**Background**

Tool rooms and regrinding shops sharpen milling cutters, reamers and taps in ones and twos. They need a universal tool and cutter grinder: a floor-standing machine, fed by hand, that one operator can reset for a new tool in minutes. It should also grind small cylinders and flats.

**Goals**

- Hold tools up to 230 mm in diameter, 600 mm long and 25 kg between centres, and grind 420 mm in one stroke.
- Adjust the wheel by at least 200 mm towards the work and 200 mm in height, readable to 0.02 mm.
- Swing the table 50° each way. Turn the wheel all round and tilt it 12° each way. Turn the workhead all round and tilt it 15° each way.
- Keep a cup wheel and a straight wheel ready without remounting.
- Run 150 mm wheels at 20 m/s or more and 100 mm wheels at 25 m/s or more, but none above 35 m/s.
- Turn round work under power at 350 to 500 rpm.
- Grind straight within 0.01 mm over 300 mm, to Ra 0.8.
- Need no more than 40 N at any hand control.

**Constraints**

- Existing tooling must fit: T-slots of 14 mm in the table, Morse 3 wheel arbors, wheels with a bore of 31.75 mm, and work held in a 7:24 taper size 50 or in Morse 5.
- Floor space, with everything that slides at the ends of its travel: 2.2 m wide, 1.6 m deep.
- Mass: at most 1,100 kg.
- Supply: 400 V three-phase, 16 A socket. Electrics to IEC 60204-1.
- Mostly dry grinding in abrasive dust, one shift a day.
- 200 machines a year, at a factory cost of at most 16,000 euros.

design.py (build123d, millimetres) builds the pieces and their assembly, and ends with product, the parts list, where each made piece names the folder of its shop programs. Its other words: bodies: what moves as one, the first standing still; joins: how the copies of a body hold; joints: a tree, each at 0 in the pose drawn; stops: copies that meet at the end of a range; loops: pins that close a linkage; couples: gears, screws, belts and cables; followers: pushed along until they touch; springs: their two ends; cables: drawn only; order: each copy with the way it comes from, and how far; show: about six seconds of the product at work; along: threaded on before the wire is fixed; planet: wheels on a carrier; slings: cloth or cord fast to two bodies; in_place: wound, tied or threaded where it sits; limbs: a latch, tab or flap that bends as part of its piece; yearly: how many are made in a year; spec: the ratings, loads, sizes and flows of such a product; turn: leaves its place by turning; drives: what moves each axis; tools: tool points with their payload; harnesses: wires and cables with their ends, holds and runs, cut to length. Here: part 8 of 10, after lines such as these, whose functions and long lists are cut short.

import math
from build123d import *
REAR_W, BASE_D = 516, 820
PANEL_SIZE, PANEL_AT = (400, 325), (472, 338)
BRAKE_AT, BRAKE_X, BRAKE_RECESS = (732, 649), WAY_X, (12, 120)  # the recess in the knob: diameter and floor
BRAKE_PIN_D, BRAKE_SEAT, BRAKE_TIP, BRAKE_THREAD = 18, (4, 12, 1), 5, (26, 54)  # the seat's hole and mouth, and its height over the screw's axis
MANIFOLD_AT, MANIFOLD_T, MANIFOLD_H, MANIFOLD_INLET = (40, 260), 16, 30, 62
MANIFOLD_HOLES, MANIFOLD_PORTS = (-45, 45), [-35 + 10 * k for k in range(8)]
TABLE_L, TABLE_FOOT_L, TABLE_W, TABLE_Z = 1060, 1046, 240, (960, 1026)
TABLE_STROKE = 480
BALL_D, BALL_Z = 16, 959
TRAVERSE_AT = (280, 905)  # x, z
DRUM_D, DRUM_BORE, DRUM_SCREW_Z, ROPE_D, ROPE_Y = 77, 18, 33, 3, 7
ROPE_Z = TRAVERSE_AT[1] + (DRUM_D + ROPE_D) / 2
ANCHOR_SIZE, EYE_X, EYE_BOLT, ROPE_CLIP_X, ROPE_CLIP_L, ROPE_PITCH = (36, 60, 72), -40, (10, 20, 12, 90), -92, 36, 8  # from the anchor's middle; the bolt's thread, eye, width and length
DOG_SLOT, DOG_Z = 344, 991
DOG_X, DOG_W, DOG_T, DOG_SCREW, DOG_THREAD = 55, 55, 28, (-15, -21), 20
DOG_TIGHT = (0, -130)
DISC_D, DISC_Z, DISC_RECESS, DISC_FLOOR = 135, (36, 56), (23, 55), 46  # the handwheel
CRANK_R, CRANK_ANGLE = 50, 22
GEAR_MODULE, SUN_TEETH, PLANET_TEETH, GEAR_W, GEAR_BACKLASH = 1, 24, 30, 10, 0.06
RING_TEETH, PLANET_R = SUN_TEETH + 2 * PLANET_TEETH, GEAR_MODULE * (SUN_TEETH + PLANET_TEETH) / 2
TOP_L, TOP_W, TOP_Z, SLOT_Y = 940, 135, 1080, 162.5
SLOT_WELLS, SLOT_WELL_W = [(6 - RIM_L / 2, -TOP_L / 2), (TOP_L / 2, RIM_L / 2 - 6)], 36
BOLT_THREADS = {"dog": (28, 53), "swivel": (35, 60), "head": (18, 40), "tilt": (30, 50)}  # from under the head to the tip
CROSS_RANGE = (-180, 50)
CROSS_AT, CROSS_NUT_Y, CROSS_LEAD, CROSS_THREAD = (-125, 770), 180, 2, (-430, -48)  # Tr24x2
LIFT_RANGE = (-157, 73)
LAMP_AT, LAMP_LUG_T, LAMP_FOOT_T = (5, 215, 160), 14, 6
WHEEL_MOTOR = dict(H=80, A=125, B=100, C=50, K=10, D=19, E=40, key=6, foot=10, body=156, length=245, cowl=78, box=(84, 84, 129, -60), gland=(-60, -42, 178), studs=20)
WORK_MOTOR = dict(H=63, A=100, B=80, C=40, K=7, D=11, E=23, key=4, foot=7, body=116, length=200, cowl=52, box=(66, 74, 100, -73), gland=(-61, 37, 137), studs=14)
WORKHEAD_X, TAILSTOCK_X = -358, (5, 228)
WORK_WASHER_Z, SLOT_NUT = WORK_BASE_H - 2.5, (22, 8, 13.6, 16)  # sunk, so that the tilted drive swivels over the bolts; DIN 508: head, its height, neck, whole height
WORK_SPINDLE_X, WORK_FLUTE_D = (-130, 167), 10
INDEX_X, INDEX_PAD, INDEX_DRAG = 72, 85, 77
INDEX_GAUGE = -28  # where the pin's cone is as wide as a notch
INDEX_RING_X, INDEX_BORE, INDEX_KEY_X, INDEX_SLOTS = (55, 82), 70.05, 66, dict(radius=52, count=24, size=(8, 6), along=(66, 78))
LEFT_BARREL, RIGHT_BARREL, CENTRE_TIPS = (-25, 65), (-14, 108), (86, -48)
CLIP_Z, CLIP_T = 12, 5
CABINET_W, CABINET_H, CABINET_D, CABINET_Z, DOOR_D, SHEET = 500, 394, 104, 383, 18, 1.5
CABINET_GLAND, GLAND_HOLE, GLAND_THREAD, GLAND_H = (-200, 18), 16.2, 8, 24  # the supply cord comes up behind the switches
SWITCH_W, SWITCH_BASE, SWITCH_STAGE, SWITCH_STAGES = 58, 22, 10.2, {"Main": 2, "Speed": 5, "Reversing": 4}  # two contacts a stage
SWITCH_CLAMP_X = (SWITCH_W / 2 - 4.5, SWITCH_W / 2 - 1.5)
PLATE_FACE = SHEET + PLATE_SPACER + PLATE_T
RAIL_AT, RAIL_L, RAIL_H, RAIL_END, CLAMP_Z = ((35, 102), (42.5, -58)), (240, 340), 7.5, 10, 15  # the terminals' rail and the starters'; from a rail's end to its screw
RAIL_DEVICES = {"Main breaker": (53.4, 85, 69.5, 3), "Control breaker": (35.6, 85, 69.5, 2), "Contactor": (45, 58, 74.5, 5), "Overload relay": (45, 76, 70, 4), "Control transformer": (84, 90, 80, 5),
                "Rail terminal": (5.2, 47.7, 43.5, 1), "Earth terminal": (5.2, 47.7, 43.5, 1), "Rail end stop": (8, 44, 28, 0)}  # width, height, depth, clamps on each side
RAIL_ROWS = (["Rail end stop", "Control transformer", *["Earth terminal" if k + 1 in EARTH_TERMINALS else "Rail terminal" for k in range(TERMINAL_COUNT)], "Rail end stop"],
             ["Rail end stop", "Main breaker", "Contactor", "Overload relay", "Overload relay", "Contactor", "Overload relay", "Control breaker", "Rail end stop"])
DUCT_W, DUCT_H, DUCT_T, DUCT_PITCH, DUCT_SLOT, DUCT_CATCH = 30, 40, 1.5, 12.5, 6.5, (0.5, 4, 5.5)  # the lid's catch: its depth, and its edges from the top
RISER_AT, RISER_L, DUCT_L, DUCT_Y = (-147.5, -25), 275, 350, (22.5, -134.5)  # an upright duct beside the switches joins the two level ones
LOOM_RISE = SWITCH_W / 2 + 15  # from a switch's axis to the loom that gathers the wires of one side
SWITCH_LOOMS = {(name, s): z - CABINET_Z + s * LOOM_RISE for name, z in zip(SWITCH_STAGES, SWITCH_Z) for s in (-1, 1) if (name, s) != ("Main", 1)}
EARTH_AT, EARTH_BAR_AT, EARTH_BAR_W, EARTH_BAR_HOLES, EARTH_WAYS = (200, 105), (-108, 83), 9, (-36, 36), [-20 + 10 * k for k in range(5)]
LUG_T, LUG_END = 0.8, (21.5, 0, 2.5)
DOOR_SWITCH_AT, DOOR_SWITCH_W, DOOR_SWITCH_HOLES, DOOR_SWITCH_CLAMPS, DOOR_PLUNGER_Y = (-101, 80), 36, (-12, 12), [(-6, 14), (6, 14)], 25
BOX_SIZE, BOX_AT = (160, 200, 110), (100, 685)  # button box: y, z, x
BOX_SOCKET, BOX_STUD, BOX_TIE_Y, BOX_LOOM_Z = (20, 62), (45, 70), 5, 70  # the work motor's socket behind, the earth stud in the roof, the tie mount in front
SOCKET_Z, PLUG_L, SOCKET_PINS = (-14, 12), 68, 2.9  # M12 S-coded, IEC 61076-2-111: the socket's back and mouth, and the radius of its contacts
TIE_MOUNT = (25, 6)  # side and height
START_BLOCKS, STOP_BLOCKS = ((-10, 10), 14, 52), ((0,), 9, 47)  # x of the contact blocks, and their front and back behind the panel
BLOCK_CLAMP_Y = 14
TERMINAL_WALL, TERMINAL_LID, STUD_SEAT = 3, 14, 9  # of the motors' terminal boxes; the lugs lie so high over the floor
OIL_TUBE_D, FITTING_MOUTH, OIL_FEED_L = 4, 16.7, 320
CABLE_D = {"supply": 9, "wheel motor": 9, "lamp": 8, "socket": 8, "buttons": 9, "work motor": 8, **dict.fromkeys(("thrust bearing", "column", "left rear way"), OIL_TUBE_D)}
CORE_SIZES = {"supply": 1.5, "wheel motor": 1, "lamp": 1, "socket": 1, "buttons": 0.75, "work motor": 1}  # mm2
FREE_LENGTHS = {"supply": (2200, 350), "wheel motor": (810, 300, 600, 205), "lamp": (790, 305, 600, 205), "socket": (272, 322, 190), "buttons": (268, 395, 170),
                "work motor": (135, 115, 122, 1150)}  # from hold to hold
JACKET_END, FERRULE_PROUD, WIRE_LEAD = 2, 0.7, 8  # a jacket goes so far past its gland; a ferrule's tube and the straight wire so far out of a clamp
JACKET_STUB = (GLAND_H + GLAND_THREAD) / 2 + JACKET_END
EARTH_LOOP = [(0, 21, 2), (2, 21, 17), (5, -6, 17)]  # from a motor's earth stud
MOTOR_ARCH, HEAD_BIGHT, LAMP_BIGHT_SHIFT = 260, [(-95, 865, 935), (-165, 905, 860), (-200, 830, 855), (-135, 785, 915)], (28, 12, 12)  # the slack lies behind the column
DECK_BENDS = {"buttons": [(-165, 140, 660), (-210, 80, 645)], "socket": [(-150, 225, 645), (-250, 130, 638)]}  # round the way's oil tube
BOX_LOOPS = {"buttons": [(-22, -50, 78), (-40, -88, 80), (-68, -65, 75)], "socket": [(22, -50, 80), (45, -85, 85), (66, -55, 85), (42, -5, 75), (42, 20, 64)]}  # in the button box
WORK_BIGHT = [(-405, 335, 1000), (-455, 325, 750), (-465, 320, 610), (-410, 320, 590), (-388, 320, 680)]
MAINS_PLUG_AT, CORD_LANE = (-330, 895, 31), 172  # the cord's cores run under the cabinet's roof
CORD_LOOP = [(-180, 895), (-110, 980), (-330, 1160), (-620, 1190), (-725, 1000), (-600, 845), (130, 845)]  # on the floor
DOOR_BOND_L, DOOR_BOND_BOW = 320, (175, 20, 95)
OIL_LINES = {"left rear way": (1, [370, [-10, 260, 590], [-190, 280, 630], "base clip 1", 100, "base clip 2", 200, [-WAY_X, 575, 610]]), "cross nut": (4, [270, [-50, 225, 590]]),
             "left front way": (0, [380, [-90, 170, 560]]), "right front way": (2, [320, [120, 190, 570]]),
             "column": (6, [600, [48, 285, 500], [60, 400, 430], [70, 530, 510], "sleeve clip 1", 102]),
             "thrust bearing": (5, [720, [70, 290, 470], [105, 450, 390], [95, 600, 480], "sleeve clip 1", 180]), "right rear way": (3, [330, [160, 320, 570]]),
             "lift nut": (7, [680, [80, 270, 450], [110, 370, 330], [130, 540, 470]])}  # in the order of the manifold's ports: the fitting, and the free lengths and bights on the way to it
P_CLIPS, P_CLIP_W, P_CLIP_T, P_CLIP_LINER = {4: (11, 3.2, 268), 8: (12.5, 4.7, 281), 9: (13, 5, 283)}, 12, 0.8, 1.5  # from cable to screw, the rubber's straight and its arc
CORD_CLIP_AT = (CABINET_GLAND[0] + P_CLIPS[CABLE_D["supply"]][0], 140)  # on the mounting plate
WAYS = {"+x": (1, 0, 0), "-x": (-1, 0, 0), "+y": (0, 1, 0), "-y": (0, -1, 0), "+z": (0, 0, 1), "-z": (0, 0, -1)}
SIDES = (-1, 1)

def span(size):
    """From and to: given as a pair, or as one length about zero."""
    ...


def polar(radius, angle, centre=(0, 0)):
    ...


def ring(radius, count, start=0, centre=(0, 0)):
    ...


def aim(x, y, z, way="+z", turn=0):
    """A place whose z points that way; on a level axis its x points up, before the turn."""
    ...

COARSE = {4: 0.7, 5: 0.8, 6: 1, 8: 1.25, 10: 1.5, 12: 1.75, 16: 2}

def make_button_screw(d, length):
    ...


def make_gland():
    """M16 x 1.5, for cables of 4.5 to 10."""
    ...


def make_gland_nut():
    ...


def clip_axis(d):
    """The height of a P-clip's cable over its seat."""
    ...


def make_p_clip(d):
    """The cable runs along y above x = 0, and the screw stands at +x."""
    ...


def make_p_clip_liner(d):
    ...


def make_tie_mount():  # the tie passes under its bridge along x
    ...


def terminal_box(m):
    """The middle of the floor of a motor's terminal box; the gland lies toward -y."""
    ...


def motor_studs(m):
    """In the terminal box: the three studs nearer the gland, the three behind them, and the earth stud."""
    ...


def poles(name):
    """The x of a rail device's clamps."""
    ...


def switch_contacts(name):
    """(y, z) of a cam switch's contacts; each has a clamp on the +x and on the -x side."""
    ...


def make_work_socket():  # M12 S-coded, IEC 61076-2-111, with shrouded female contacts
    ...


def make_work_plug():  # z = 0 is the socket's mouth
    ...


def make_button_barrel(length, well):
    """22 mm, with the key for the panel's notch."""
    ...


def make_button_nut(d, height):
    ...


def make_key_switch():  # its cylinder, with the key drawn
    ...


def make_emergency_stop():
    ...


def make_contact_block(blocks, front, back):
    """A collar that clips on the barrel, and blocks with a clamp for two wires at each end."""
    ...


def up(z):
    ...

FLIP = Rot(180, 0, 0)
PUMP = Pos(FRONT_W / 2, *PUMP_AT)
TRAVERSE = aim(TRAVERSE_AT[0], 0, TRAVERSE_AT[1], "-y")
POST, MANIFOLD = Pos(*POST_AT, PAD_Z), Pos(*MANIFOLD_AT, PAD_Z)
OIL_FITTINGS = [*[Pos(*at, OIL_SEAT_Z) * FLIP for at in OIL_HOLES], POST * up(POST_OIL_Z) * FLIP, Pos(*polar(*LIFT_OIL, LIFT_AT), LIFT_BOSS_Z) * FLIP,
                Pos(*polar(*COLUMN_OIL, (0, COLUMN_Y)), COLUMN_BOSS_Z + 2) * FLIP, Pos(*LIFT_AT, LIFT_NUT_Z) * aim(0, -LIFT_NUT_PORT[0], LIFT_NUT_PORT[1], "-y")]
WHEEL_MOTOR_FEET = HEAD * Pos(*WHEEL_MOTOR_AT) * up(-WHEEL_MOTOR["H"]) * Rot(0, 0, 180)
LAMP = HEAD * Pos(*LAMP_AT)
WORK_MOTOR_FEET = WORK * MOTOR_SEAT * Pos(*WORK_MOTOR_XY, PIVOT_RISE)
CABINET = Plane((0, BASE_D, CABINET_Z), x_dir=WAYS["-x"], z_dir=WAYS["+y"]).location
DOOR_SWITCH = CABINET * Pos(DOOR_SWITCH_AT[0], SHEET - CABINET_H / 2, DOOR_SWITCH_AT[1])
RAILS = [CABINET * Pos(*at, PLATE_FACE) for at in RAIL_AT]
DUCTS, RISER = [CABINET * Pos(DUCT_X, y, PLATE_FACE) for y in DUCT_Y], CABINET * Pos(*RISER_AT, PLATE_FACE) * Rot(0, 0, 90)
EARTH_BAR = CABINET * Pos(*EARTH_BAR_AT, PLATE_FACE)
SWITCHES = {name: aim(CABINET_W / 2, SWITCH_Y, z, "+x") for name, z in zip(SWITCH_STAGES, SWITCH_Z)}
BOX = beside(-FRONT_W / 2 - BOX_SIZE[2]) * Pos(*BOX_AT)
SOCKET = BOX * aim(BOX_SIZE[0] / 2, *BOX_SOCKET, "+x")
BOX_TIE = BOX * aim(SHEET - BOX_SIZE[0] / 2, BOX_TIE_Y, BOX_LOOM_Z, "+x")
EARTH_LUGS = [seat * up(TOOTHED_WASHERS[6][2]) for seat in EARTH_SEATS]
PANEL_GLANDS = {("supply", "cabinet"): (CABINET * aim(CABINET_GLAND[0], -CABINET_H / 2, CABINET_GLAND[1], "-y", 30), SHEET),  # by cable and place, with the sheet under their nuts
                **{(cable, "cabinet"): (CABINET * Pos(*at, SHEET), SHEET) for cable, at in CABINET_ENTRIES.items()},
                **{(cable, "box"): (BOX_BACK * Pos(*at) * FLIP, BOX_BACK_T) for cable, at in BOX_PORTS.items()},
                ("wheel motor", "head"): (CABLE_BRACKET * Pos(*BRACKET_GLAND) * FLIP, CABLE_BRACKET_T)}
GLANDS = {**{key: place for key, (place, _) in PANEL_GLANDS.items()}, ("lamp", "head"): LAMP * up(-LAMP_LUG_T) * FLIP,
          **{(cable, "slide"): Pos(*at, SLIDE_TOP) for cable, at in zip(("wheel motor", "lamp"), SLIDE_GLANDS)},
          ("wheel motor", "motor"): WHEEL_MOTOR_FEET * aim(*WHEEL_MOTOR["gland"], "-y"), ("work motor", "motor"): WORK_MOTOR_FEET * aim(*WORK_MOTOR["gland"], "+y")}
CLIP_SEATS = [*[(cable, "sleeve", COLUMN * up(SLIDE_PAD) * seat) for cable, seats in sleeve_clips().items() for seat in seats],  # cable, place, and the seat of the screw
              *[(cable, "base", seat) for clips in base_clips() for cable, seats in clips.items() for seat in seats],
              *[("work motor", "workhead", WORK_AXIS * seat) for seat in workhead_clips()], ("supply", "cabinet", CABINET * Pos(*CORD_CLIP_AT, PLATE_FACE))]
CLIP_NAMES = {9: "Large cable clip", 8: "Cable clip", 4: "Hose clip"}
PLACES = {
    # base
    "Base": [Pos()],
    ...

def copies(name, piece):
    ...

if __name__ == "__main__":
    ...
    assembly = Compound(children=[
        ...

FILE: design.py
        *copies("Button barrel", make_button_barrel(START_BLOCKS[1] + 4, 22.8)),  # Button barrel
        *copies("Button nut", make_button_nut(28, 5)),  # Button nut
        *copies("Contact block", make_contact_block(*START_BLOCKS)),  # Contact block
        *copies("Emergency stop", make_emergency_stop()),  # Emergency stop
        *copies("Emergency stop barrel", make_button_barrel(STOP_BLOCKS[1] + 4, 18.3)),  # Emergency stop barrel
        *copies("Emergency stop nut", make_button_nut(29, 6)),  # Emergency stop nut
        *copies("Emergency stop contacts", make_contact_block(*STOP_BLOCKS)),  # Emergency stop contacts
        *copies("Key switch", make_key_switch()),  # Key switch
        *copies("Key switch barrel", make_button_barrel(STOP_BLOCKS[1] + 4, 18.3)),  # Key switch barrel
        *copies("Key switch nut", make_button_nut(29, 6)),  # Key switch nut
        *copies("Key switch contacts", make_contact_block(*STOP_BLOCKS)),  # Key switch contacts
        *copies("Tie mount", make_tie_mount()),  # Tie mount
        *copies("Work socket", make_work_socket()),  # Work socket
        *copies("Work socket nut", make_gland_nut()),  # Work socket nut
        *copies("Work plug", make_work_plug()),  # Work plug
        *copies("Gland", make_gland()),  # Gland
        *copies("Gland nut", make_gland_nut()),  # Gland nut
        *copies("Large cable clip", make_p_clip(9)),  # Large cable clip
        *copies("Large cable clip liner", make_p_clip_liner(9)),  # Large cable clip liner
        *copies("Cable clip", make_p_clip(8)),  # Cable clip
        *copies("Cable clip liner", make_p_clip_liner(8)),  # Cable clip liner
        *copies("Hose clip", make_p_clip(4)),  # Hose clip
        *copies("Hose clip liner", make_p_clip_liner(4)),  # Hose clip liner

        *copies("Cable clip screw", make_button_screw(5, 10)),  # Cable clip screw
        *copies("Cord clip screw", make_button_screw(4, 8)),  # Cord clip screw
    ])


# ---------------------------------------------------------------- product

IRON, CAST_ALUMINIUM, BRONZE = "cast iron", "aluminium A356", "bronze CuSn12"
C45, ALLOY_STEEL, RACE_STEEL = "steel C45", "alloy steel 42CrMo4", "bearing steel 100Cr6"
MILD_STEEL, FREE_STEEL, SHEET_STEEL, SWITCHGEAR = "mild steel S235", "free-cutting steel 11SMnPb30", "steel DC01", "PA6-GF30 V0"
WHITE, ORANGE, RED = "#e2e1da paint", "#dc5a28 paint", "#cc3c16 paint"
BLACK, STEEL, GROUND, ZINC, CHROME = "blackened steel", "steel", "ground steel", "zinc steel", "chrome"
PLASTIC, GREY = "black plastic", "light grey plastic"
WHEEL_MOTOR_TYPE = "two-speed IEC foot motor 80 B3, 0.85/1.1 kW, 1400/2800 rpm, 400 V"
WORK_MOTOR_TYPE = "IEC foot motor 63 B3, 0.12 kW, 1400 rpm, 400 V"
FEED_BEARING = "angular contact bearing 7204, 20 x 47 x 14, 40 deg"
SPINDLE_BEARING = "angular contact bearing 7008, 40 x 68 x 15, 15 deg, P4"
WORK_BEARING = "angular contact bearing 7014, 70 x 110 x 20, 15 deg, P4"
THRUST_BEARING = "thrust ball bearing 51104, 20 x 35 x 10"
LOCK_WASHER = "wedge lock washer pair M8, DIN 25201, 8.7 x 13.5 x 2.5"
LAMP_TYPE = "jointed LED work lamp 24 V 9 W, six lenses, with switch and 2.2 m of torsion cable"
OIL_PUMP = "pull-handle oil pump 0.5 L, 8 cm3 a stroke, 3 bar"
CAM_SWITCHES = {"Main": "rotary cam switch 20 A 400 V, 0-1 by 90 deg, 3-pole, plate 64 x 64", "Speed": "rotary cam switch 20 A 400 V, pole-changing 1-0-2, auxiliary contact in 1 and in 2, plate 64 x 64",
                "Reversing": "rotary cam switch 20 A 400 V, reversing 1-0-2, auxiliary contact open in 0, plate 64 x 64"}
PUSH_BUTTON = "push button 22 mm, momentary, flush, 1 NO + 1 NC, 3 A"
EMERGENCY_STOP = "emergency stop switch 22 mm, 40 mm mushroom, twist release, 1 NC, 3 A"
KEY_SWITCH = "key selector switch 22 mm, 0-1 by 90 deg, key drawn in 0, 1 NO, 3 A"
DOOR_SWITCH_TYPE = "plunger door interlock switch, 1 NO, 250 V 6 A"
BUTTON_BODIES = {"wheel start": "Start button-1", "wheel stop": "Stop button-1", "work start": "Start button-2", "work stop": "Stop button-2"}
BALL_PLUNGER = "ball plunger M4 x 9, slot, steel, 4 to 9 N"
DRAG_SCREW = "set screw with nylon tip M5 x 6, socket 2.5"
OIL_FITTING = "push-in pneumatic fitting M6, 4 mm tube, straight, 10 bar"
P_CLIP_GRAMS = {4: (3.9, 0.5), 8: (4.9, 0.9), 9: (5.2, 1)}  # band and liner


def thread(male, d, start, end, pitch):
    """A single number is a height on the piece's z axis."""
    start, end = ([*at] if isinstance(at, tuple) else [0, 0, at] for at in (start, end))
    return {"male": male, "d": d, "pitch": pitch or COARSE[d], "from": start, "to": end}


def outside(d, start, end, pitch=None):
    return thread(True, d, start, end, pitch)


def inside(d, start, end, pitch=None):
    return thread(False, d, start, end, pitch)


def clip_thread(x):
    return inside(8, (x, -TOP_W / 2, CLIP_Z), (x, 18 - TOP_W / 2, CLIP_Z))


def gland_thread(x, y, z):
    return inside(16, (x, y, z), (x, y - math.copysign(GLAND_THREAD, y), z), 1.5)


def left_hand(listed):
    return {**listed, "left": True}


def made(folder, material, finish, **more):
    return {"folder": folder, "material": material, "finish": finish, **more}


def standard(name, finish):
    return {"bought": name, "finish": finish}


def bought(name, material, finish, grams, **more):
    return {"bought": name, "material": material, "finish": finish, "grams": grams, **more}


def every(*names):
    """Copies' names: a piece's name stands for all of its copies."""
    return [copy for name in names for copy in ([f"{name}-{k + 1}" for k in range(len(PLACES[name]))] if name in PLACES else [name])]


def some(name, *numbers):
    return [f"{name}-{k}" for k in numbers]


def place_of(copy):
    name, _, number = copy.rpartition("-")
    return PLACES[name][int(number) - 1]


def point(place, x=0, y=0, z=0):
    return [round(v, 3) for v in (place * Pos(x, y, z)).position]


def heading(place, way="+z"):
    return [round(v, 6) for v in (place * Pos(*WAYS[way])).position - place.position]


def pairs(first, second, how):
    """Joins each copy of one piece to its own copy of another, or all of them to one."""
    a, b = every(first), every(second)
    return [[one, b[k % len(b)], how] for k, one in enumerate(a)]


def put(way, travel, *names):
    """A step for each copy, from one side."""
    return [{"put": [copy], "from": WAYS[way], "travel": travel} for copy in every(*names)]


def fit(travel, *names):
    """A step for each copy, along its own axis."""
    return [{"put": [copy], "from": heading(place_of(copy)), "travel": travel} for copy in every(*names)]


def unit(way, travel, *names):
    """One step for the parts of a bought unit."""
    return [{"put": every(*names), "from": WAYS[way], "travel": travel}]


def bearing(way, travel, name, number):
    return unit(way, travel, f"{name} bearing outer ring-{number}", f"{name} bearing inner ring-{number}")


def oil_fittings(*numbers):
    return [step for k in numbers for step in unit("-z", 50, f"Oil fitting-{k}", f"Oil fitting collar-{k}")]


def led(copy, *path, **more):
    return [{"put": [copy], "path": path, **more}]


def group(name, *steps):
    return [{"group": name, "steps": [step for several in steps for step in several]}]


def handwheel_steps(k, way):
    return (put(way, 90, f"Dial sleeve-{k}", f"Dial spring washer-{k}", f"Dial-{k}") + fit(60, f"Handwheel key-{k}") + put(way, 70, f"Handwheel-{k}", f"Handwheel washer-{k}", f"Handwheel nut-{k}")
            + unit(way, 30, f"Handwheel grip-{k}", f"Grip pin-{k}"))


def into_slot(s, name):
    """Down into the well at one end of the table, then along the slot, the farthest first."""
    return [step for copy in every(name)[::s] for step in led(copy, [s * (TOP_L / 2 + 12) - place_of(copy).position.X, 0, 0], [0, 0, 90])]


def end_stops():
    """Each slides on from its own end of its rail."""
    return [step for rail, length, row in zip(RAILS, RAIL_L, RAIL_COPIES) for s, copy in zip(SIDES, (row[0], row[-1]))
            for step in led(copy, [point(rail, s * (length / 2 + 8))[0] - place_of(copy).position.X, 0, 0], [0, CABINET_D, 0])]


def gland(cable, where):
    return f"Gland-{list(GLANDS).index((cable, where)) + 1}"


def glands(where):
    """The glands of one place, and the nuts of those in sheet."""
    return [f"{name}-{k}" for name, listed in (("Gland", GLANDS), ("Gland nut", PANEL_GLANDS)) for k, key in enumerate(listed, 1) if key[1] == where]


def numbered(names):
    """Copies' names for a list of pieces, counted in turn."""
    return [f"{name}-{names[:k].count(name) + 1}" for k, name in enumerate(names)]


def p_clips(where, cable=None):
    """Band, liner and screw of the clips of one place."""
    bands, liners = (numbered([CLIP_NAMES[CABLE_D[held]] + part for held, *_ in CLIP_SEATS]) for part in ("", " liner"))
    return [parts for (held, place, _), *parts in zip(CLIP_SEATS, bands, liners, every("Cable clip screw", "Cord clip screw")) if place == where and cable in (None, held)]


def clip_copies(where):
    return [copy for parts in p_clips(where) for copy in parts]


def way_in(copy, in_base):
    """Along its axis; into the base it comes through the nearer side opening."""
    moves, start = [Vector(heading(place_of(copy))) * 30], place_of(copy).position
    if in_base:
        moves += [Vector(math.copysign(REAR_W / 3, start.X), *PANEL_AT) - start - moves[0], Vector(math.copysign(REAR_W / 3, start.X), 0, 0)]
    return [[round(v, 3) for v in move] for move in moves]


def clip_steps(where, in_base=False):
    return [{"put": parts, "path": way_in(parts[0], in_base)} for band, liner, screw in p_clips(where) for parts in ([band, liner], [screw])]


def earthing(stud):
    """Washer, lug and nut of an earth stud."""
    return [f"Earth washer-{stud + 1}", f"Earth lug-{stud + 1}", f"Earth nut-{stud}"]


def joint(name, kind, on, moves, at, way, travel=None, **more):
    return {"name": name, "type": kind, "on": on, "moves": moves, "at": at, "axis": WAYS[way], **({"range": list(travel)} if travel else {}), **more}


def line(d, finish, *through):
    return {"d": d, "finish": finish, "through": [[body, list(at), WAYS.get(way, way)] for body, at, way in through]}


def rope(s, clip):
    """From its tail through the clip, round the tensioner's eye and back, then to the drum, and one and a half turns round it to the middle, where it is made fast."""
    leg, end, eye, side = ROPE_PITCH / 2, ROPE_CLIP_L / 2, EYE_X - ROPE_CLIP_X, (EYE_BOLT[2] + ROPE_D) / 2 + 2
    loop = [((-end - 8, leg), "+x"), ((end, leg), "+x"), ((eye - 10, side), "+x"), ((eye - 1, 0), "-y"), ((eye - 10, -side), "-x"), ((end, -leg), "-x"), ((-end, -leg), "-x")]
    places = [TRAVERSE * Rot(0, 0, 45 * s * k) * Pos(ROPE_Z - TRAVERSE_AT[1], 0, s * ROPE_Y * (1 - k / 12) - TABLE_W / 2) for k in range(13)]
    return line(ROPE_D, STEEL, *[("table", point(clip, *at), tuple(heading(clip, way))) for at, way in loop],
                *[("traverse" if place is places[-1] else "frame", point(place), tuple(heading(place, "+y" if s > 0 else "-y"))) for place in places])


def under_motor(name, lift, out):
    """Foot bolts are led in from the side, under the motor's fins."""
    middle = sum(place.position.Y for place in PLACES[name]) / len(PLACES[name])
    return [step for copy, place in zip(every(name), PLACES[name]) for step in
            led(copy, [lift * v for v in heading(place)], [out * v for v in heading(place, "+y" if (place.position.Y - middle) * heading(place, "+y")[1] > 0 else "-y")], [0, 0, 200])]


TABLE_RATIO = math.pi * (DRUM_D + ROPE_D) / 360  # mm a degree of each handwheel
SLOW_FEED = SUN_TEETH / (SUN_TEETH + RING_TEETH)
BALL_RATIO = math.pi * BALL_D / math.sqrt(2) / 360
CROSS_RATIO = CROSS_LEAD / 360
DOG_TRAVEL = DOG_SLOT + 11.2 - DOG_W / 2 - DOG_X  # until its tongue meets the slot's round end
SLOT_ENDS = (SLOT_WELLS[0][0] + SLOT_NUT[0] / 2, (TOP_L - SLOT_NUT[0]) / 2)  # the workhead's outer T-nut meets the well's wall; the tailstock's one bolt leaves the slot for the well
WORK_GAP = TAILSTOCK_X[0] + LEFT_BARREL[0] + 2.8 - WORKHEAD_X - WORK_SPINDLE_X[1]  # the barrel meets the spindle's nose
CENTRE_GAP = TAILSTOCK_X[1] + CENTRE_TIPS[1] - TAILSTOCK_X[0] - CENTRE_TIPS[0]
HEAD_CLEAR = {"cross feed": CROSS_RANGE[1], "lift": LIFT_RANGE[1]}
FLAPS = ("left flap", "right flap")
DIALS = (("cross dial", "cross screw", "+y"), ("right lift dial", "worm", "-x"), ("left lift dial", "worm", "+x"))
SLIDE_FREE = {"slide lock": 180, "slide brake": 180}
SLIDE_UNIT = ("Cross slide", "Way skirt", "Skirt screw", "Flat wiper", "Vee wiper", "Flat wiper plate", "Vee wiper plate", "Wiper screw", *some("Oil fitting", 6, 7), *some("Oil fitting collar", 6, 7))
INDEX_TURN = round(360 * (INDEX_PAD + INDEX_GAUGE - math.sqrt(INDEX_SLOTS["radius"] ** 2 - (INDEX_SLOTS["size"][1] / 2) ** 2)) / COARSE[12])
DOGS_FREE, DOGS_TIGHT = ({f"{side} dog clamp": tight + turn for side, tight in zip(("left", "right"), DOG_TIGHT)} for turn in (40, 0))
DOGS_APART = {"left dog": -TABLE_STROKE / 2, "right dog": TABLE_STROKE / 2}
ON_RAILS = numbered([*RAIL_ROWS[0], *RAIL_ROWS[1]])
RAIL_COPIES, TERMINAL_COPIES = (ON_RAILS[:len(RAIL_ROWS[0])], ON_RAILS[len(RAIL_ROWS[0]):]), [copy for copy in ON_RAILS if "terminal" in copy]


# ---------------------------------------------------------------- wiring

EARTH_COLOUR, PHASE_COLOURS = "green-yellow", ("brown", "black", "grey")
FEED_WIRE, POWER_WIRE, CONTROL_WIRE, EARTH_WIRE, BOND_WIRE = "1.5 mm2 black", "1 mm2 black", "0.75 mm2 red", f"1.5 mm2 {EARTH_COLOUR}", f"2.5 mm2 {EARTH_COLOUR} flex"
SLOW_AMPS, FAST_AMPS, WORK_AMPS, PRIMARY_AMPS, COIL_AMPS, LAMP_AMPS = 2.2, 2.8, 0.45, 0.25, 0.3, 0.4
MAINS_AMPS, CONTROL_AMPS = FAST_AMPS + WORK_AMPS + PRIMARY_AMPS, 2 * COIL_AMPS + LAMP_AMPS
CLAMP_MARKS = {"Main breaker": ("2 4 6", "1 3 5"), "Control breaker": ("2 4", "1 3"), "Contactor": ("2 4 6 14 A2", "1 3 5 13 A1"), "Overload relay": ("2 4 6 96", "1 3 5 95"),
               "Control transformer": ("H1 H2 PE 24 0", ""), "Rail terminal": ("in", "out"), "Earth terminal": ("in", "out")}  # below and above, IEC 60947-1
RAIL_TAGS = {"F1": "Main breaker-1", "F2": "Control breaker-1", "F3": "Overload relay-1", "F4": "Overload relay-2", "F5": "Overload relay-3", "K1": "Contactor-1", "K2": "Contactor-2",
             "T1": "Control transformer-1", **{f"X{k}": copy for k, copy in enumerate(TERMINAL_COPIES, 1)}}
SWITCH_TAGS = {"Q1": ("Main", 1), "Q2": ("Reversing", -1), "Q3": ("Speed", -1)}  # with the side that is fed
BUTTON_TAGS = {"S1": ("Contact block-1", START_BLOCKS, 0, "13 14"), "S2": ("Contact block-2", START_BLOCKS, 1, "11 12"), "S3": ("Contact block-3", START_BLOCKS, 0, "13 14"),
               "S4": ("Contact block-4", START_BLOCKS, 1, "11 12"), "S5": ("Emergency stop contacts-1", STOP_BLOCKS, 0, "11 12"), "S6": ("Key switch contacts-1", STOP_BLOCKS, 0, "13 14")}


def wire_clamps():
    """By tag and mark: the copy, and a place at the clamp's mouth whose z points out."""
    clamps = {f"PE-{k}": ("Earth bar-1", EARTH_BAR * aim(s * EARTH_BAR_W / 2, y, EARTH_BAR_W / 2, "+x" if s > 0 else "-x"))
              for k, y in enumerate(EARTH_WAYS, 1) for s in [1 if y == EARTH_WAYS[-1] else -1]}
    for tag, copy in RAIL_TAGS.items():
        name = copy.rpartition("-")[0]
        for s, way, marks in zip(SIDES, ("-y", "+y"), CLAMP_MARKS[name]):
            clamps |= {f"{tag}-{mark}": (copy, place_of(copy) * aim(x, s * RAIL_DEVICES[name][1] / 2, CLAMP_Z, way)) for mark, x in zip(marks.split(), poles(name))}
    for tag, (name, fed) in SWITCH_TAGS.items():
        clamps |= {f"{tag}-{2 * k - (s == fed)}": (f"{name} switch terminals-1", SWITCHES[name] * aim(s * SWITCH_CLAMP_X[1], *at, way))
                   for k, at in enumerate(switch_contacts(name), 1) for s, way in zip(SIDES, ("-x", "+x"))}
    for tag, (copy, (blocks, _, back), k, marks) in BUTTON_TAGS.items():
        clamps |= {f"{tag}-{mark}": (copy, place_of(copy) * aim(blocks[k], s * BLOCK_CLAMP_Y, -back, "-z")) for mark, s in zip(marks.split(), SIDES)}
    clamps |= {f"S7-{mark}": ("Door switch-1", DOOR_SWITCH * aim(*at, -DOOR_SWITCH_W / 2, "-z")) for mark, at in zip((13, 14), DOOR_SWITCH_CLAMPS)}
    return clamps | {f"{tag} earth": (stud, lug * aim(*LUG_END, "+x")) for tag, stud, lug in zip(("base", "cabinet", "door", "box"), every("Earth screw", "Earth stud"), EARTH_LUGS)}


WIRE_CLAMPS = wire_clamps()


def wire_end(copy, place, by="ferrule", **more):
    return {"on": copy, "by": by, "at": point(place), "out": heading(place), **more}


def clamp_ends(wires):
    """A ferrule in each clamp that these wires name, and a ring lug on each earth stud."""
    lugs, tags = dict(zip(every("Earth screw", "Earth stud"), every("Earth lug"))), [pin.partition(".")[0] for wire in wires for pin in wire[1:3]]
    return {tag: wire_end(copy, place, "ring M6", drawn=lugs[copy], row=heading(place_of(lugs[copy]))) if copy in lugs else wire_end(copy, place * up(FERRULE_PROUD))
            for tag, (copy, place) in WIRE_CLAMPS.items() if tag in tags}


def jacket_end(cable, where, body="frame"):
    """Just inside the gland, where the cores part."""
    place = GLANDS[cable, where] * (up(GLAND_H + JACKET_END) if where == "cabinet" else FLIP * up(GLAND_THREAD + JACKET_END))
    return {"by": "strip", "body": body, "at": point(place), "along": heading(place)}


def cable_holds(cable):
    """Its glands and its clips, by their places."""
    holds = {f"{where} gland": {"by": gland(held, where), "at": point(place, z=(GLAND_H - GLAND_THREAD) / 2), "along": heading(place)} for (held, where), place in GLANDS.items() if held == cable}
    for where in ("sleeve", "base", "workhead", "cabinet"):
        for k, (_, liner, screw) in enumerate(p_clips(where, cable), 1):
            holds[f"{where} clip {k}"] = {"by": liner, "at": point(place_of(liner), z=clip_axis(CABLE_D[cable])), "along": heading(place_of(liner), "+y"), "after": screw}
    return holds


def chain(net, kind, amps, *tags):
    """Wires from clamp to clamp."""
    return [[net, f"{a}.1", f"{b}.1", kind, amps] for a, b in zip(tags, tags[1:])]


def dressed(start, *way):
    return {"via": [start, 0, *way], "dressed": True}


def loom(name, place, branches, outlet, duct=None):
    """Gathers branches (x, way) along a place's x axis toward the outlet: its breakouts, its runs, and the way that goes on from there. A duct is fullest at the outlet."""
    holds, runs, stations = {}, [], {round(outlet, 1): []}
    for x, way in branches:
        stations.setdefault(round(x, 1), []).append(way)
    order = sorted(stations, key=lambda x: -abs(x - outlet))
    for k, x in enumerate(order):
        if len(stations[x]) == 1:
            stem = [*stations[x][0], point(place, x)]
        else:
            stem = [f"{name} {len(holds) + 1}"]
            holds[stem[0]] = {"at": point(place, x), "along": heading(place, "+x")}
            runs += [{"via": [way[0], 0, *stem], "in": duct} if duct and x == order[-1] and way[0] in holds else dressed(*way, *stem) for way in stations[x]]
        if x != order[-1]:
            stations[next(u for u in order[k + 1:] if (u - order[-1]) * (x - order[-1]) >= 0)].append(stem)
    return holds, runs, stem


def square_branch(tag, place):
    """From a clamp straight out, and then square to a loom."""
    mouth = place.inverse() * WIRE_CLAMPS[tag][1]
    x, y, z = point(mouth, z=-mouth.position.dot(Vector(heading(mouth))))
    return x, [tag, *([point(place, x, y, z)] if math.hypot(y, z) > WIRE_LEAD else [])]


def slot_branch(tag, place):
    """From a clamp through the nearest slot of a duct."""
    mouth = WIRE_CLAMPS[tag][1]
    x, y, z = point(place.inverse() * mouth)
    slot = DUCT_PITCH * round(x / DUCT_PITCH)
    return slot, [tag, point(mouth, z=max(WIRE_LEAD, abs(y) / 4)), point(place, slot, math.copysign(DUCT_W / 2 + DUCT_T, y), max(-DUCT_H / 3, min(z, 0)))]


def off_trunk(at, place, length):
    """How far a clamp lies from a duct or loom that passes it."""
    x, y, z = point(place.inverse(), *at)
    return math.hypot(y, z) if abs(x) < length / 2 else math.inf


def cabinet_wires():
    wires = [*chain("24V", CONTROL_WIRE, CONTROL_AMPS, "T1-24", "X1-in"), *chain("24V", CONTROL_WIRE, 2 * COIL_AMPS, "X2-in", "S7-13"),
             *chain("0V", CONTROL_WIRE, CONTROL_AMPS, "T1-0", "X3-in"), *chain("0V", CONTROL_WIRE, 2 * COIL_AMPS, "X4-in", "K1-A2", "K2-A2"), *chain("0V>PE", EARTH_WIRE, 0, "X5-in", "PE-2"),
             *chain("PE", EARTH_WIRE, 0, "PE-4", "T1-PE"), *chain("PE", EARTH_WIRE, 0, "PE-3", "X12-in"), *chain("PE", BOND_WIRE, 0, "PE-1", "base earth"),
             *chain("1", CONTROL_WIRE, 2 * COIL_AMPS, "S7-14", "X17-in")]
    for net, *tags in (("3", "X18-in", "K1-13"), ("4", "X19-in", "K1-14", "Q2-13"), ("5", "X20-in", "K2-13"), ("6", "X21-in", "K2-14", "F5-95"), ("7", "Q3-20", "X22-in"),
                       ("8", "X23-in", "F3-95", "Q3-18"), ("9", "Q2-14", "Q3-17", "Q3-19"), ("10", "F3-96", "F4-95"), ("11", "F4-96", "K1-A1"), ("12", "F5-96", "K2-A1")):
        wires += chain(net, CONTROL_WIRE, COIL_AMPS, *tags)
    for k, (phase, lead) in enumerate(zip(("L1", "L2", "L3"), "UVW")):
        fed, out = 2 * k + 1, 2 * k + 2
        wires += chain(f"1{phase}", FEED_WIRE, MAINS_AMPS, f"Q1-{out}", f"F1-{fed}")
        circuit = [(f"2{phase}", MAINS_AMPS, f"F1-{out}", f"K1-{fed}"), (f"2{phase}", WORK_AMPS + PRIMARY_AMPS, f"K1-{fed}", f"K2-{fed}"),
                   (f"3{phase}", FAST_AMPS, f"K1-{out}", f"Q2-{fed}"), (f"4{phase}", FAST_AMPS, f"Q2-{out}", f"Q3-{fed}"),
                   (f"5{phase}", SLOW_AMPS, f"Q3-{out}", f"F3-{fed}"), (f"slow {lead}", SLOW_AMPS, f"F3-{out}", f"X{6 + k}-in"),
                   (f"6{phase}", FAST_AMPS, f"Q3-{out + 6}", f"F4-{fed}"), (f"fast {lead}", FAST_AMPS, f"F4-{out}", f"X{9 + k}-in"),
                   (f"7{phase}", WORK_AMPS, f"K2-{out}", f"F5-{fed}"), (f"work {lead}", WORK_AMPS, f"F5-{out}", f"X{13 + k}-in")]
        if k < 2:
            circuit += [(f"2{phase}", PRIMARY_AMPS, f"K2-{fed}", f"F2-{fed}"), (f"8{phase}", PRIMARY_AMPS, f"F2-{out}", f"T1-H{k + 1}")]
        wires += [wire for net, *rest in circuit for wire in chain(net, POWER_WIRE, *rest)]
    return wires


def cabinet_harness():
    """Single wires with ferrules: the two level ducts and the switches' looms all open into the upright duct."""
    wires, level = cabinet_wires(), up(RAIL_H + CLAMP_Z)
    ends, holds, runs, stems = clamp_ends(wires), {}, [], []
    reach = CABINET_W / 2 + RISER_AT[0] - DUCT_W / 2
    trunks = {**{f"{name.lower()} {'top' if s > 0 else 'bottom'}": (SWITCHES[name] * Pos(s * LOOM_RISE, SWITCH_W / 4, -reach / 2) * Rot(0, -90, 0), reach, None) for name, s in SWITCH_LOOMS},
              **{name: (duct * level, DUCT_L, copy) for name, duct, copy in zip(("upper duct", "lower duct"), DUCTS, every("Wiring duct"))}, "riser": (RISER * level, RISER_L, "Riser duct-1")}
    nearest = {tag: min(trunks, key=lambda name: off_trunk(end["at"], *trunks[name][:2])) for tag, end in ends.items()}
    for name, (place, _, duct) in trunks.items():
        branches = [(slot_branch if duct else square_branch)(tag, place) for tag in ends if nearest[tag] == name]
        if name == "riser":
            breakouts, laid, _ = loom(name, place, branches + stems, DUCT_Y[0] - RISER_AT[1], duct)
        else:
            breakouts, laid, stem = loom(name, place, branches, min(branches)[0], duct)
            stems.append((point(RISER.inverse() * place)[0], stem))
        holds |= breakouts
        runs += laid
    return {"name": "Cabinet", "after": "Riser duct-1", "ends": ends, "holds": holds, "runs": runs, "wires": wires}


def jacketed(cable, kind, start, end, cores):
    """A cable of cores (net, colour, amps); black cores are numbered."""
    return {"kind": f"{len(cores)}x{CORE_SIZES[cable]} {kind}", "d": CABLE_D[cable], "from": start, "to": end,
            "cores": [[net, str(k), str(k), colour, amps] for k, (net, colour, amps) in enumerate(cores, 1)]}


def tails(cable, jacket, cores, pins):
    """The cores from where the jacket ends to their pins."""
    return [[net, f"{jacket}.{k}", pin if "." in pin else f"{pin}.1", f"{CORE_SIZES[cable]} mm2 {colour}", amps] for k, ((net, colour, amps), pin) in enumerate(zip(cores, pins), 1)]


def field_harness(cable, kind, after, cores, terminals, ends, runs, wires=(), holds=None):
    """A cable from the first of these ends through its gland in the cabinet's back, where its cores fan out to the terminals' upper clamps."""
    tags, knee = [f"X{k}-out" for k in terminals], point(GLANDS[cable, "cabinet"], z=GLAND_H + JACKET_END + 2 * WIRE_LEAD)
    wires = [*tails(cable, "cabinet", cores, tags), *wires]
    return {"name": cable.capitalize(), "after": after, "ends": {**ends, "cabinet": jacket_end(cable, "cabinet"), **clamp_ends(wires)}, "holds": cable_holds(cable) | (holds or {}),
            "runs": [*runs, ["cabinet gland", JACKET_STUB, "cabinet"], *[dressed("cabinet", knee, point(WIRE_CLAMPS[tag][1], z=2 * WIRE_LEAD), tag) for tag in tags]],
            "wires": wires, "cables": [jacketed(cable, kind, "cabinet", next(iter(ends)), cores)]}


def motor_box(cable, m, feet, body, marks):
    """Ends and runs in a terminal box, from the gland to a ring lug on each marked stud; the far row's cores pass between the near studs, and the earth core makes a loop."""
    box, studs, ends = feet * terminal_box(m), motor_studs(m), {"motor": jacket_end(cable, "motor", body)}
    runs, fan = [["motor", JACKET_STUB, "motor gland"]], point(GLANDS[cable, "motor"], z=-GLAND_THREAD - WIRE_LEAD)
    for mark, (x, y) in zip(marks, [*studs[:len(marks) - 1], studs[-1]]):
        bends = EARTH_LOOP if mark == marks[-1] else [] if y == studs[0][1] else [(m["studs"] / 2, -m["studs"], 3)]
        way = [*[point(box, x + u, y + v, STUD_SEAT + w) for u, v, w in bends], fan]
        u, v, _ = point(box.inverse(), *way[0])
        lug = box * Pos(x, y, STUD_SEAT) * Rot(0, 0, math.degrees(math.atan2(v - y, u - x))) * aim(0, 0, 0, "+x")
        ends[mark] = wire_end(f"{cable.capitalize()} terminals-1", lug, "ring M4", row=heading(box), fitted_in_place=True)
        runs.append(dressed(mark, *way, "motor"))
    return ends, runs


def column_run(cable, shift):
    """From the head a bight hangs to the slide, for lift, tilt and swivel; under the slide the cable is clipped down the sleeve, and hangs in a U to the rear wall for the cross feed."""
    at = {name: hold["at"] for name, hold in cable_holds(cable).items()}
    (hx, hy, hz), (x, y, z), (cx, cy, cz), (wx, wy, wz) = (at[name] for name in ("head gland", "slide gland", "sleeve clip 1", "base clip 1"))
    bight, down, loop, rise = FREE_LENGTHS[cable]
    return ["head gland", bight, [hx, hy, hz - 230], *[[u + shift[0], v + shift[1], w + shift[2]] for u, v, w in HEAD_BIGHT], [x - 45, y, z + 95], "slide gland",
            down, [x, y - 15, z - 80], [cx, cy + 15, cz + 55], "sleeve clip 1", between(at, "sleeve"), "sleeve clip 2",
            loop, [cx, cy, wz - 30], [(cx + wx) / 2, (cy + wy) / 2, wz - 160], [wx, wy, wz - 70], "base clip 1", rise, [wx, wy - 25, at["cabinet gland"][2] - 25], "cabinet gland"]


def between(at, where):
    """The free length from one clip of a row to the next."""
    return round(math.dist(at[f"{where} clip 1"], at[f"{where} clip 2"]))


def deck_run(cable):
    """Clipped under the deck, from the cabinet to the button box."""
    at, (rear, front) = {name: hold["at"] for name, hold in cable_holds(cable).items()}, FREE_LENGTHS[cable][:2]
    return ["cabinet gland", rear, "base clip 3", between(at, "base"), "base clip 2", between(at, "base"), "base clip 1", front, *map(list, DECK_BENDS[cable]), "box gland", JACKET_STUB, "box"]


def supply_harness():
    """The cord goes unbroken to the main switch; its earth core is the longest, and would tear last."""
    cores = [*[(f"L{k}", colour, MAINS_AMPS) for k, colour in enumerate(PHASE_COLOURS, 1)], ("PE", EARTH_COLOUR, 0)]
    tags, jacket = ["Q1-1", "Q1-3", "Q1-5", "PE-5"], CABINET * aim(CABINET_GLAND[0], CORD_CLIP_AT[1] + P_CLIP_W, PLATE_FACE + clip_axis(CABLE_D["supply"]), "+y")
    wires, (outside_l, inside_l) = tails("supply", "cabinet", cores, tags), FREE_LENGTHS["supply"]
    runs = [["plug", outside_l, *[[*at, CABLE_D["supply"] / 2] for at in CORD_LOOP], "cabinet gland", inside_l, "cabinet clip 1", P_CLIP_W, "cabinet"]]
    for tag in tags:
        lead = point(WIRE_CLAMPS[tag][1], z=2 * WIRE_LEAD)
        runs.append(dressed("cabinet", *[[*at[:2], CABINET_Z + CORD_LANE] for at in (point(jacket), lead)], lead, tag))
    ends = {"plug": wire_end("Mains plug-1", place_of("Mains plug-1") * FLIP, "screw", drawn="Mains plug-1"), "cabinet": {"by": "strip", "at": point(jacket), "along": heading(jacket)}}
    return {"name": "Supply", "after": "Mains plug-1", "ends": ends | clamp_ends(wires), "holds": cable_holds("supply"), "runs": runs, "wires": wires,
            "cables": [jacketed("supply", "oil-resistant cable", "plug", "cabinet", cores)]}


def wheel_motor_harness():
    cores = [*[(f"{speed} {lead}", "black", amps) for speed, amps in (("slow", SLOW_AMPS), ("fast", FAST_AMPS)) for lead in "UVW"], ("PE", EARTH_COLOUR, 0)]
    marks = [*[f"M1-{speed}{lead}" for speed in (1, 2) for lead in "UVW"], "M1-PE"]
    ends, runs = motor_box("wheel motor", WHEEL_MOTOR, WHEEL_MOTOR_FEET, "wheelhead", marks)
    runs += [["motor gland", MOTOR_ARCH, "head gland"], column_run("wheel motor", (0, 0, 0))]
    return field_harness("wheel motor", "robot cable", glands("motor")[-1], cores, range(6, 13), ends, runs, tails("wheel motor", "motor", cores, marks))


def lamp_harness():
    cores = [("24V", "brown", LAMP_AMPS), ("0V", "blue", LAMP_AMPS)]
    runs = [["E1", LAMP_LUG_T + (GLAND_H - GLAND_THREAD) / 2, "head gland"], column_run("lamp", LAMP_BIGHT_SHIFT)]
    return field_harness("lamp", "robot cable", glands("motor")[-1], cores, (1, 3), {"E1": wire_end("Lamp post-1", LAMP * FLIP, "lead")}, runs)

def buttons_harness():
    """A sleeved loop lets the box be drawn off its back with all its buttons wired."""
    cores = [*[(net, "black", (2 if net == "1" else 1) * COIL_AMPS) for net in "1345678"], ("PE", EARTH_COLOUR, 0)]
    wires = [*tails("buttons", "box", cores, ["S5-11", "S1-13", "S1-14", "S3-13", "S3-14", "S6-13", "S6-14", "box earth"]), *chain("2", CONTROL_WIRE, 2 * COIL_AMPS, "S5-12", "S2-11", "S4-11"),
             *chain("3", CONTROL_WIRE, COIL_AMPS, "S2-12", "S1-13"), *chain("5", CONTROL_WIRE, COIL_AMPS, "S4-12", "S3-13")]
    spine, tie, outlet = BOX * up(BOX_LOOM_Z) * Rot(0, 0, 90), BOX_TIE * up(TIE_MOUNT[1] + CABLE_D["buttons"] / 2), BOX_TIE_Y + TIE_MOUNT[0]
    holds, runs, stem = loom("loom", spine, [square_branch(tag, spine) for tag in clamp_ends(wires)], outlet)
    holds["tie"] = {"tie": "Tie mount-1", "at": point(tie), "along": heading(BOX, "+y")}
    runs += [dressed(*stem, [*point(tie)[:2], BOX_AT[1] + outlet], "tie"), service_loop("buttons", "tie"), deck_run("buttons")]
    return field_harness("buttons", "control cable", "Button box back screw-2", cores, range(17, 25), {"box": jacket_end("buttons", "box")}, runs, wires, holds)


def service_loop(cable, end):
    return {"via": ["box", FREE_LENGTHS[cable][2], *[point(BOX, *at) for at in BOX_LOOPS[cable]], end], "cover": "braid"}


WORK_CORES = [*[(f"work {lead}", colour, WORK_AMPS) for lead, colour in zip("UVW", PHASE_COLOURS)], ("PE", EARTH_COLOUR, 0)]


def socket_harness():
    cups = {str(k): point(SOCKET, *at, SOCKET_Z[0]) for k, at in enumerate(ring(SOCKET_PINS, 4), 1)}
    ends = {"box": jacket_end("socket", "box"), "XS1": wire_end("Work socket-1", SOCKET * up(SOCKET_Z[0]) * FLIP, "solder", pins=cups)}
    runs = [deck_run("socket"), service_loop("socket", "XS1")]
    return field_harness("socket", "control cable", "Button box back screw-2", WORK_CORES, range(13, 17), ends, runs, tails("socket", "box", WORK_CORES, [f"XS1.{pin}" for pin in cups]))


def work_motor_harness():
    """Hangs behind the table, wrapped against its edges, and plugs into the button box, so that the workhead can be taken off."""
    marks, (arch, top, back, bight) = ["M2-U1", "M2-V1", "M2-W1", "M2-PE"], FREE_LENGTHS["work motor"]
    ends, runs = motor_box("work motor", WORK_MOTOR, WORK_MOTOR_FEET, "workhead", marks)
    ends["XP1"] = wire_end("Work socket-1", place_of("Work plug-1") * up(PLUG_L), "M12 power 4", drawn="Work plug-1")
    runs += [["motor gland", arch, "workhead clip 1", top, "workhead clip 2", back, "workhead clip 3"], {"via": ["workhead clip 3", bight, *map(list, WORK_BIGHT), "XP1"], "cover": "spiral"}]
    return {"name": "Work motor", "after": "Work plug-1", "ends": ends, "holds": cable_holds("work motor"), "runs": runs, "wires": tails("work motor", "motor", WORK_CORES, marks),
            "cables": [jacketed("work motor", "robot cable", "XP1", "motor", WORK_CORES)]}


def door_harness():
    wires = chain("PE", BOND_WIRE, 0, "cabinet earth", "door earth")
    return {"name": "Door bond", "after": "@door", "ends": clamp_ends(wires), "runs": [["cabinet earth", DOOR_BOND_L, point(CABINET, *DOOR_BOND_BOW), "door earth"]], "wires": wires}


def oil_tube(name, start, end, way):
    return {"name": f"Oil to the {name}", "after": "Button box back screw-2", "ends": {"feed": wire_end(*start, "fitting"), "outlet": wire_end(*end, "fitting")}, "holds": cable_holds(name),
            "runs": [["feed", *way, "outlet"]], "cables": [{"kind": "PA hose 4x2.5", "d": OIL_TUBE_D, "from": "feed", "to": "outlet"}]}


def oil_harnesses():
    """From the pump to the manifold, and from each of its ports to one oiling point."""
    return [oil_tube("manifold", ("Oil pump-1", PUMP * aim(0, 0, 0, "-x")), ("Oil manifold-1", MANIFOLD * aim(MANIFOLD_INLET, 0, -MANIFOLD_T / 2, "+x")), [OIL_FEED_L]),
            *[oil_tube(name, ("Oil manifold-1", MANIFOLD * aim(x, 0, -MANIFOLD_H, "-z")), (f"Oil fitting collar-{k + 1}", OIL_FITTINGS[k] * up(FITTING_MOUTH)), way)
              for x, (name, (k, way)) in zip(MANIFOLD_PORTS, OIL_LINES.items())]]


product = {
    "name": "Universal tool and cutter grinder",
    "yearly": 200,
    "pieces": {
        # base
        "Base": made("base", IRON, WHITE, threads=[inside(12, (REAR_W / 2 - 30, *BRAKE_AT), (REAR_W / 2, *BRAKE_AT))]),
        "Foot pad": made("foot_pad", FREE_STEEL, BLACK),
        "Levelling screw": standard("ISO4017 M16x50", BLACK),
        "Levelling nut": standard("ISO4035 M16", BLACK),
        "Side panel": made("side_panel", SHEET_STEEL, WHITE),
        "Panel screw": standard("ISO7380 M5x10", BLACK),
        "Name plate": made("name_plate", "aluminium 5052-H32", "#eef1f2 paint"),
        "Guard peg": made("guard_peg", FREE_STEEL, BLACK),
        "Peg screw": standard("ISO4762 M8x25", BLACK),
        "Wing screw": bought("wing screw M8 x 25", "steel", BLACK, 30, threads=[outside(8, 0, -25)]),
        "Lock pin": made("lock_pin", "brass C360", "brass"),
        "Lock anvil": made("lock_anvil", C45, STEEL),
        "Brake screw": made("brake_screw", C45, BLACK, threads=[outside(12, *BRAKE_THREAD)]),
        "Brake pin": made("brake_pin", C45, STEEL),
        "Oil pump": bought(OIL_PUMP, "aluminium", "#c4c6c6 paint", 1050),
        "Pump plate": bought(OIL_PUMP, "aluminium", "#3a3a3c paint", 9),
        "Pump handle": bought(OIL_PUMP, "aluminium", CHROME, 50),
        "Pump screw": standard("ISO4762 M6x16", BLACK),
        "Oil manifold": bought("oil manifold with eight metering units, tube 4", "brass", "brass", 300),
        "Manifold screw": standard("ISO4762 M5x25", BLACK),
        "Oil fitting": bought(OIL_FITTING, "brass", "nickel", 7.9, threads=[outside(6, 0, -5)]),
        "Oil fitting collar": bought(OIL_FITTING, "acetal (POM)", PLASTIC, 0.14),
        # table
        "Bed race": made("bed_race", RACE_STEEL, GROUND),
        "Bed race screw": standard("ISO4762 M5x16", BLACK),
        "Ball cage": made("ball_cage", "acetal (POM)", "white plastic"),
        "Ball": standard("BALL 16", GROUND),
        "Table": made("table", IRON, "#eeeee6 paint"),
        "Table race": made("table_race", RACE_STEEL, GROUND),
        "Table race screw": standard("ISO4762 M5x16", BLACK),
        "Race wiper": made("race_wiper", "felt", "grey felt"),
        "Race wiper plate": made("race_wiper_plate", SHEET_STEEL, BLACK),
        "Race wiper screw": standard("ISO7380 M4x10", BLACK),
        "Oiler": bought("drive-in ball oiler DIN 3410 F, 6 x 6", "brass", "brass", 1),
        "Table buffer": made("table_buffer", "rubber NBR", "black rubber"),
        "Table stop pin": bought("slotted spring pin ISO 8752 10 x 24, heavy duty, 70.16 kN", "spring steel", BLACK, 9),
        "Cage stop pin": bought("slotted spring pin ISO 8752 4 x 32, heavy duty, 11.24 kN", "spring steel", BLACK, 1.9),
        "Keep bar": made("keep_bar", ALLOY_STEEL, BLACK),
        "Keep bar screw": standard("ISO4762 M6x60", BLACK),
        "Rocker foot": made("rocker_foot", MILD_STEEL, BLACK),
        "Rocker foot screw": standard("ISO4762 M6x20", BLACK),
        "Rocker": made("rocker", C45, BLACK),
        "Rocker pin": bought("slotted spring pin ISO 8752 6 x 28, heavy duty, 26.04 kN", "spring steel", BLACK, 3.7),
        "Rocker spring": made("rocker_spring", "spring steel", STEEL),
        "Roller spacer": bought("spacer sleeve 6.6 x 10 x 8", "steel", ZINC, 2.8),
        "Roller bearing outer ring": standard("BEARING 626-2RS", GROUND),
        "Roller bearing inner ring": standard("BEARING 626-2RS", GROUND),
        "Roller screw": standard("ISO7380 M6x25", BLACK),
        "End cover": made("end_cover", CAST_ALUMINIUM, WHITE),
        "End cover screw": standard("ISO4762 M6x20", BLACK),
        "Rope anchor": made("rope_anchor", MILD_STEEL, BLACK),
        "Anchor screw": standard("ISO4762 M6x60", BLACK),
        "Rope tensioner": bought("swing bolt DIN 444 LB M10 x 90, threaded to the eye", "steel", BLACK, 65, threads=[outside(EYE_BOLT[0], 12, EYE_BOLT[3])]),
        "Tensioner nut": standard("ISO4032 M10", ZINC),
        "Rope clip": bought("duplex clip for 3 mm wire rope", "steel", BLACK, 25),
        "Traverse housing": made("traverse_housing", IRON, "#a2a3a4 paint"),
        "Traverse housing screw": standard("ISO4762 M6x16", BLACK),
        "Traverse bearing outer ring": standard("BEARING 6004", GROUND),
        "Traverse bearing inner ring": standard("BEARING 6004", GROUND),
        "Traverse seal": bought("rotary shaft seal 20 x 42 x 7, type A, nbr", "rubber NBR", "black rubber", 9),
        "Traverse shaft": made("traverse_shaft", C45, STEEL),
        "Bearing circlip": bought("shaft circlip DIN 471 20 x 1.2, groove 19 x 1.3", "spring steel", BLACK, 1.3, flexible=True),
        "Rope drum": made("rope_drum", C45, STEEL),
        "Drum key": bought("parallel key DIN6885 A 6 x 6 x 25, steel C45", C45, STEEL, 7),
        "Drum set screw": standard("ISO4026 M6x8", BLACK),
        "Rope ferrule": bought("swaged ferrule 8 x 16 for two 3 mm wire ropes", "copper", "copper", 6),
        "Ferrule screw": standard("ISO4026 M6x16", BLACK),
        "Clutch rod": made("clutch_rod", C45, STEEL),
        "Clutch pin": bought("hardened dowel pin 4 m6 x 30, steel, ISO 8734", "hardened steel, 60 HRC", GROUND, 2.96),
        "Planet carrier": made("planet_carrier", IRON, STEEL),
        "Planet pin": made("planet_pin", C45, STEEL),
        "Planet bush": bought("sintered bronze bush 8 x 12 x 10", "sintered bronze", "bronze", 4.2),
        "Planet gear": made("planet_gear", C45, STEEL),
        "Ring gear": made("ring_gear", C45, STEEL),
        "Gear felt": made("gear_felt", "felt", "grey felt"),
        "Grease nipple": bought("grease nipple DIN 71412 A M6", "steel", ZINC, 3, threads=[outside(6, 0, -5.5)]),
        "Sun gear": made("sun_gear", BRONZE, "bronze"),
        "Sun circlip": bought("shaft circlip DIN 471 15 x 1, groove 14.3 x 1.1", "spring steel", BLACK, 0.7, flexible=True),
        "Traverse wheel": made("traverse_wheel", IRON, "#3c3c3e paint", threads=[inside(8, *[(*polar(CRANK_R, CRANK_ANGLE - 90), z) for z in DISC_Z])]),
        "Traverse handle": made("traverse_handle", FREE_STEEL, STEEL, threads=[outside(8, -14, -2)]),
        "Traverse knob": made("traverse_knob", C45, BLACK),
        "Ball plunger body": bought(BALL_PLUNGER, "mild steel", BLACK, 0.67, threads=[outside(4, -9, 0)]),
        "Ball plunger ball": bought(BALL_PLUNGER, "hardened steel", GROUND, 0.06),
        "Centre stop": made("centre_stop", C45, STEEL),
        "Centre stop screw": standard("ISO4762 M8x25", BLACK),
        "Dog": made("dog", C45, CHROME, threads=[inside(8, *[(x, *DOG_SCREW) for x in span(DOG_THREAD)])]),
        "Dog bolt": made("dog_bolt", C45, BLACK, threads=[outside(10, *BOLT_THREADS["dog"])]),
        "Dog screw": made("dog_screw", C45, BLACK, threads=[outside(8, 0, 79)]),
        "Drag screw": bought(DRAG_SCREW, "steel", BLACK, 0.47, threads=[outside(5, 1.2, 6)]),
        "Drag screw tip": bought(DRAG_SCREW, "PA6", "white plastic", 0.01),
        "Dog nut": made("dog_nut", FREE_STEEL, CHROME, threads=[inside(10, 0, 22)]),
        "Pivot pin": made("pivot_pin", C45, STEEL),
        "Taper pin": made("taper_pin", C45, STEEL),
        "Pin knob": made("pin_knob", C45, BLACK),
        "Keeper screw": standard("ISO4026 M6x12", BLACK),
        "Swivel table": made("swivel_table", IRON, WHITE),
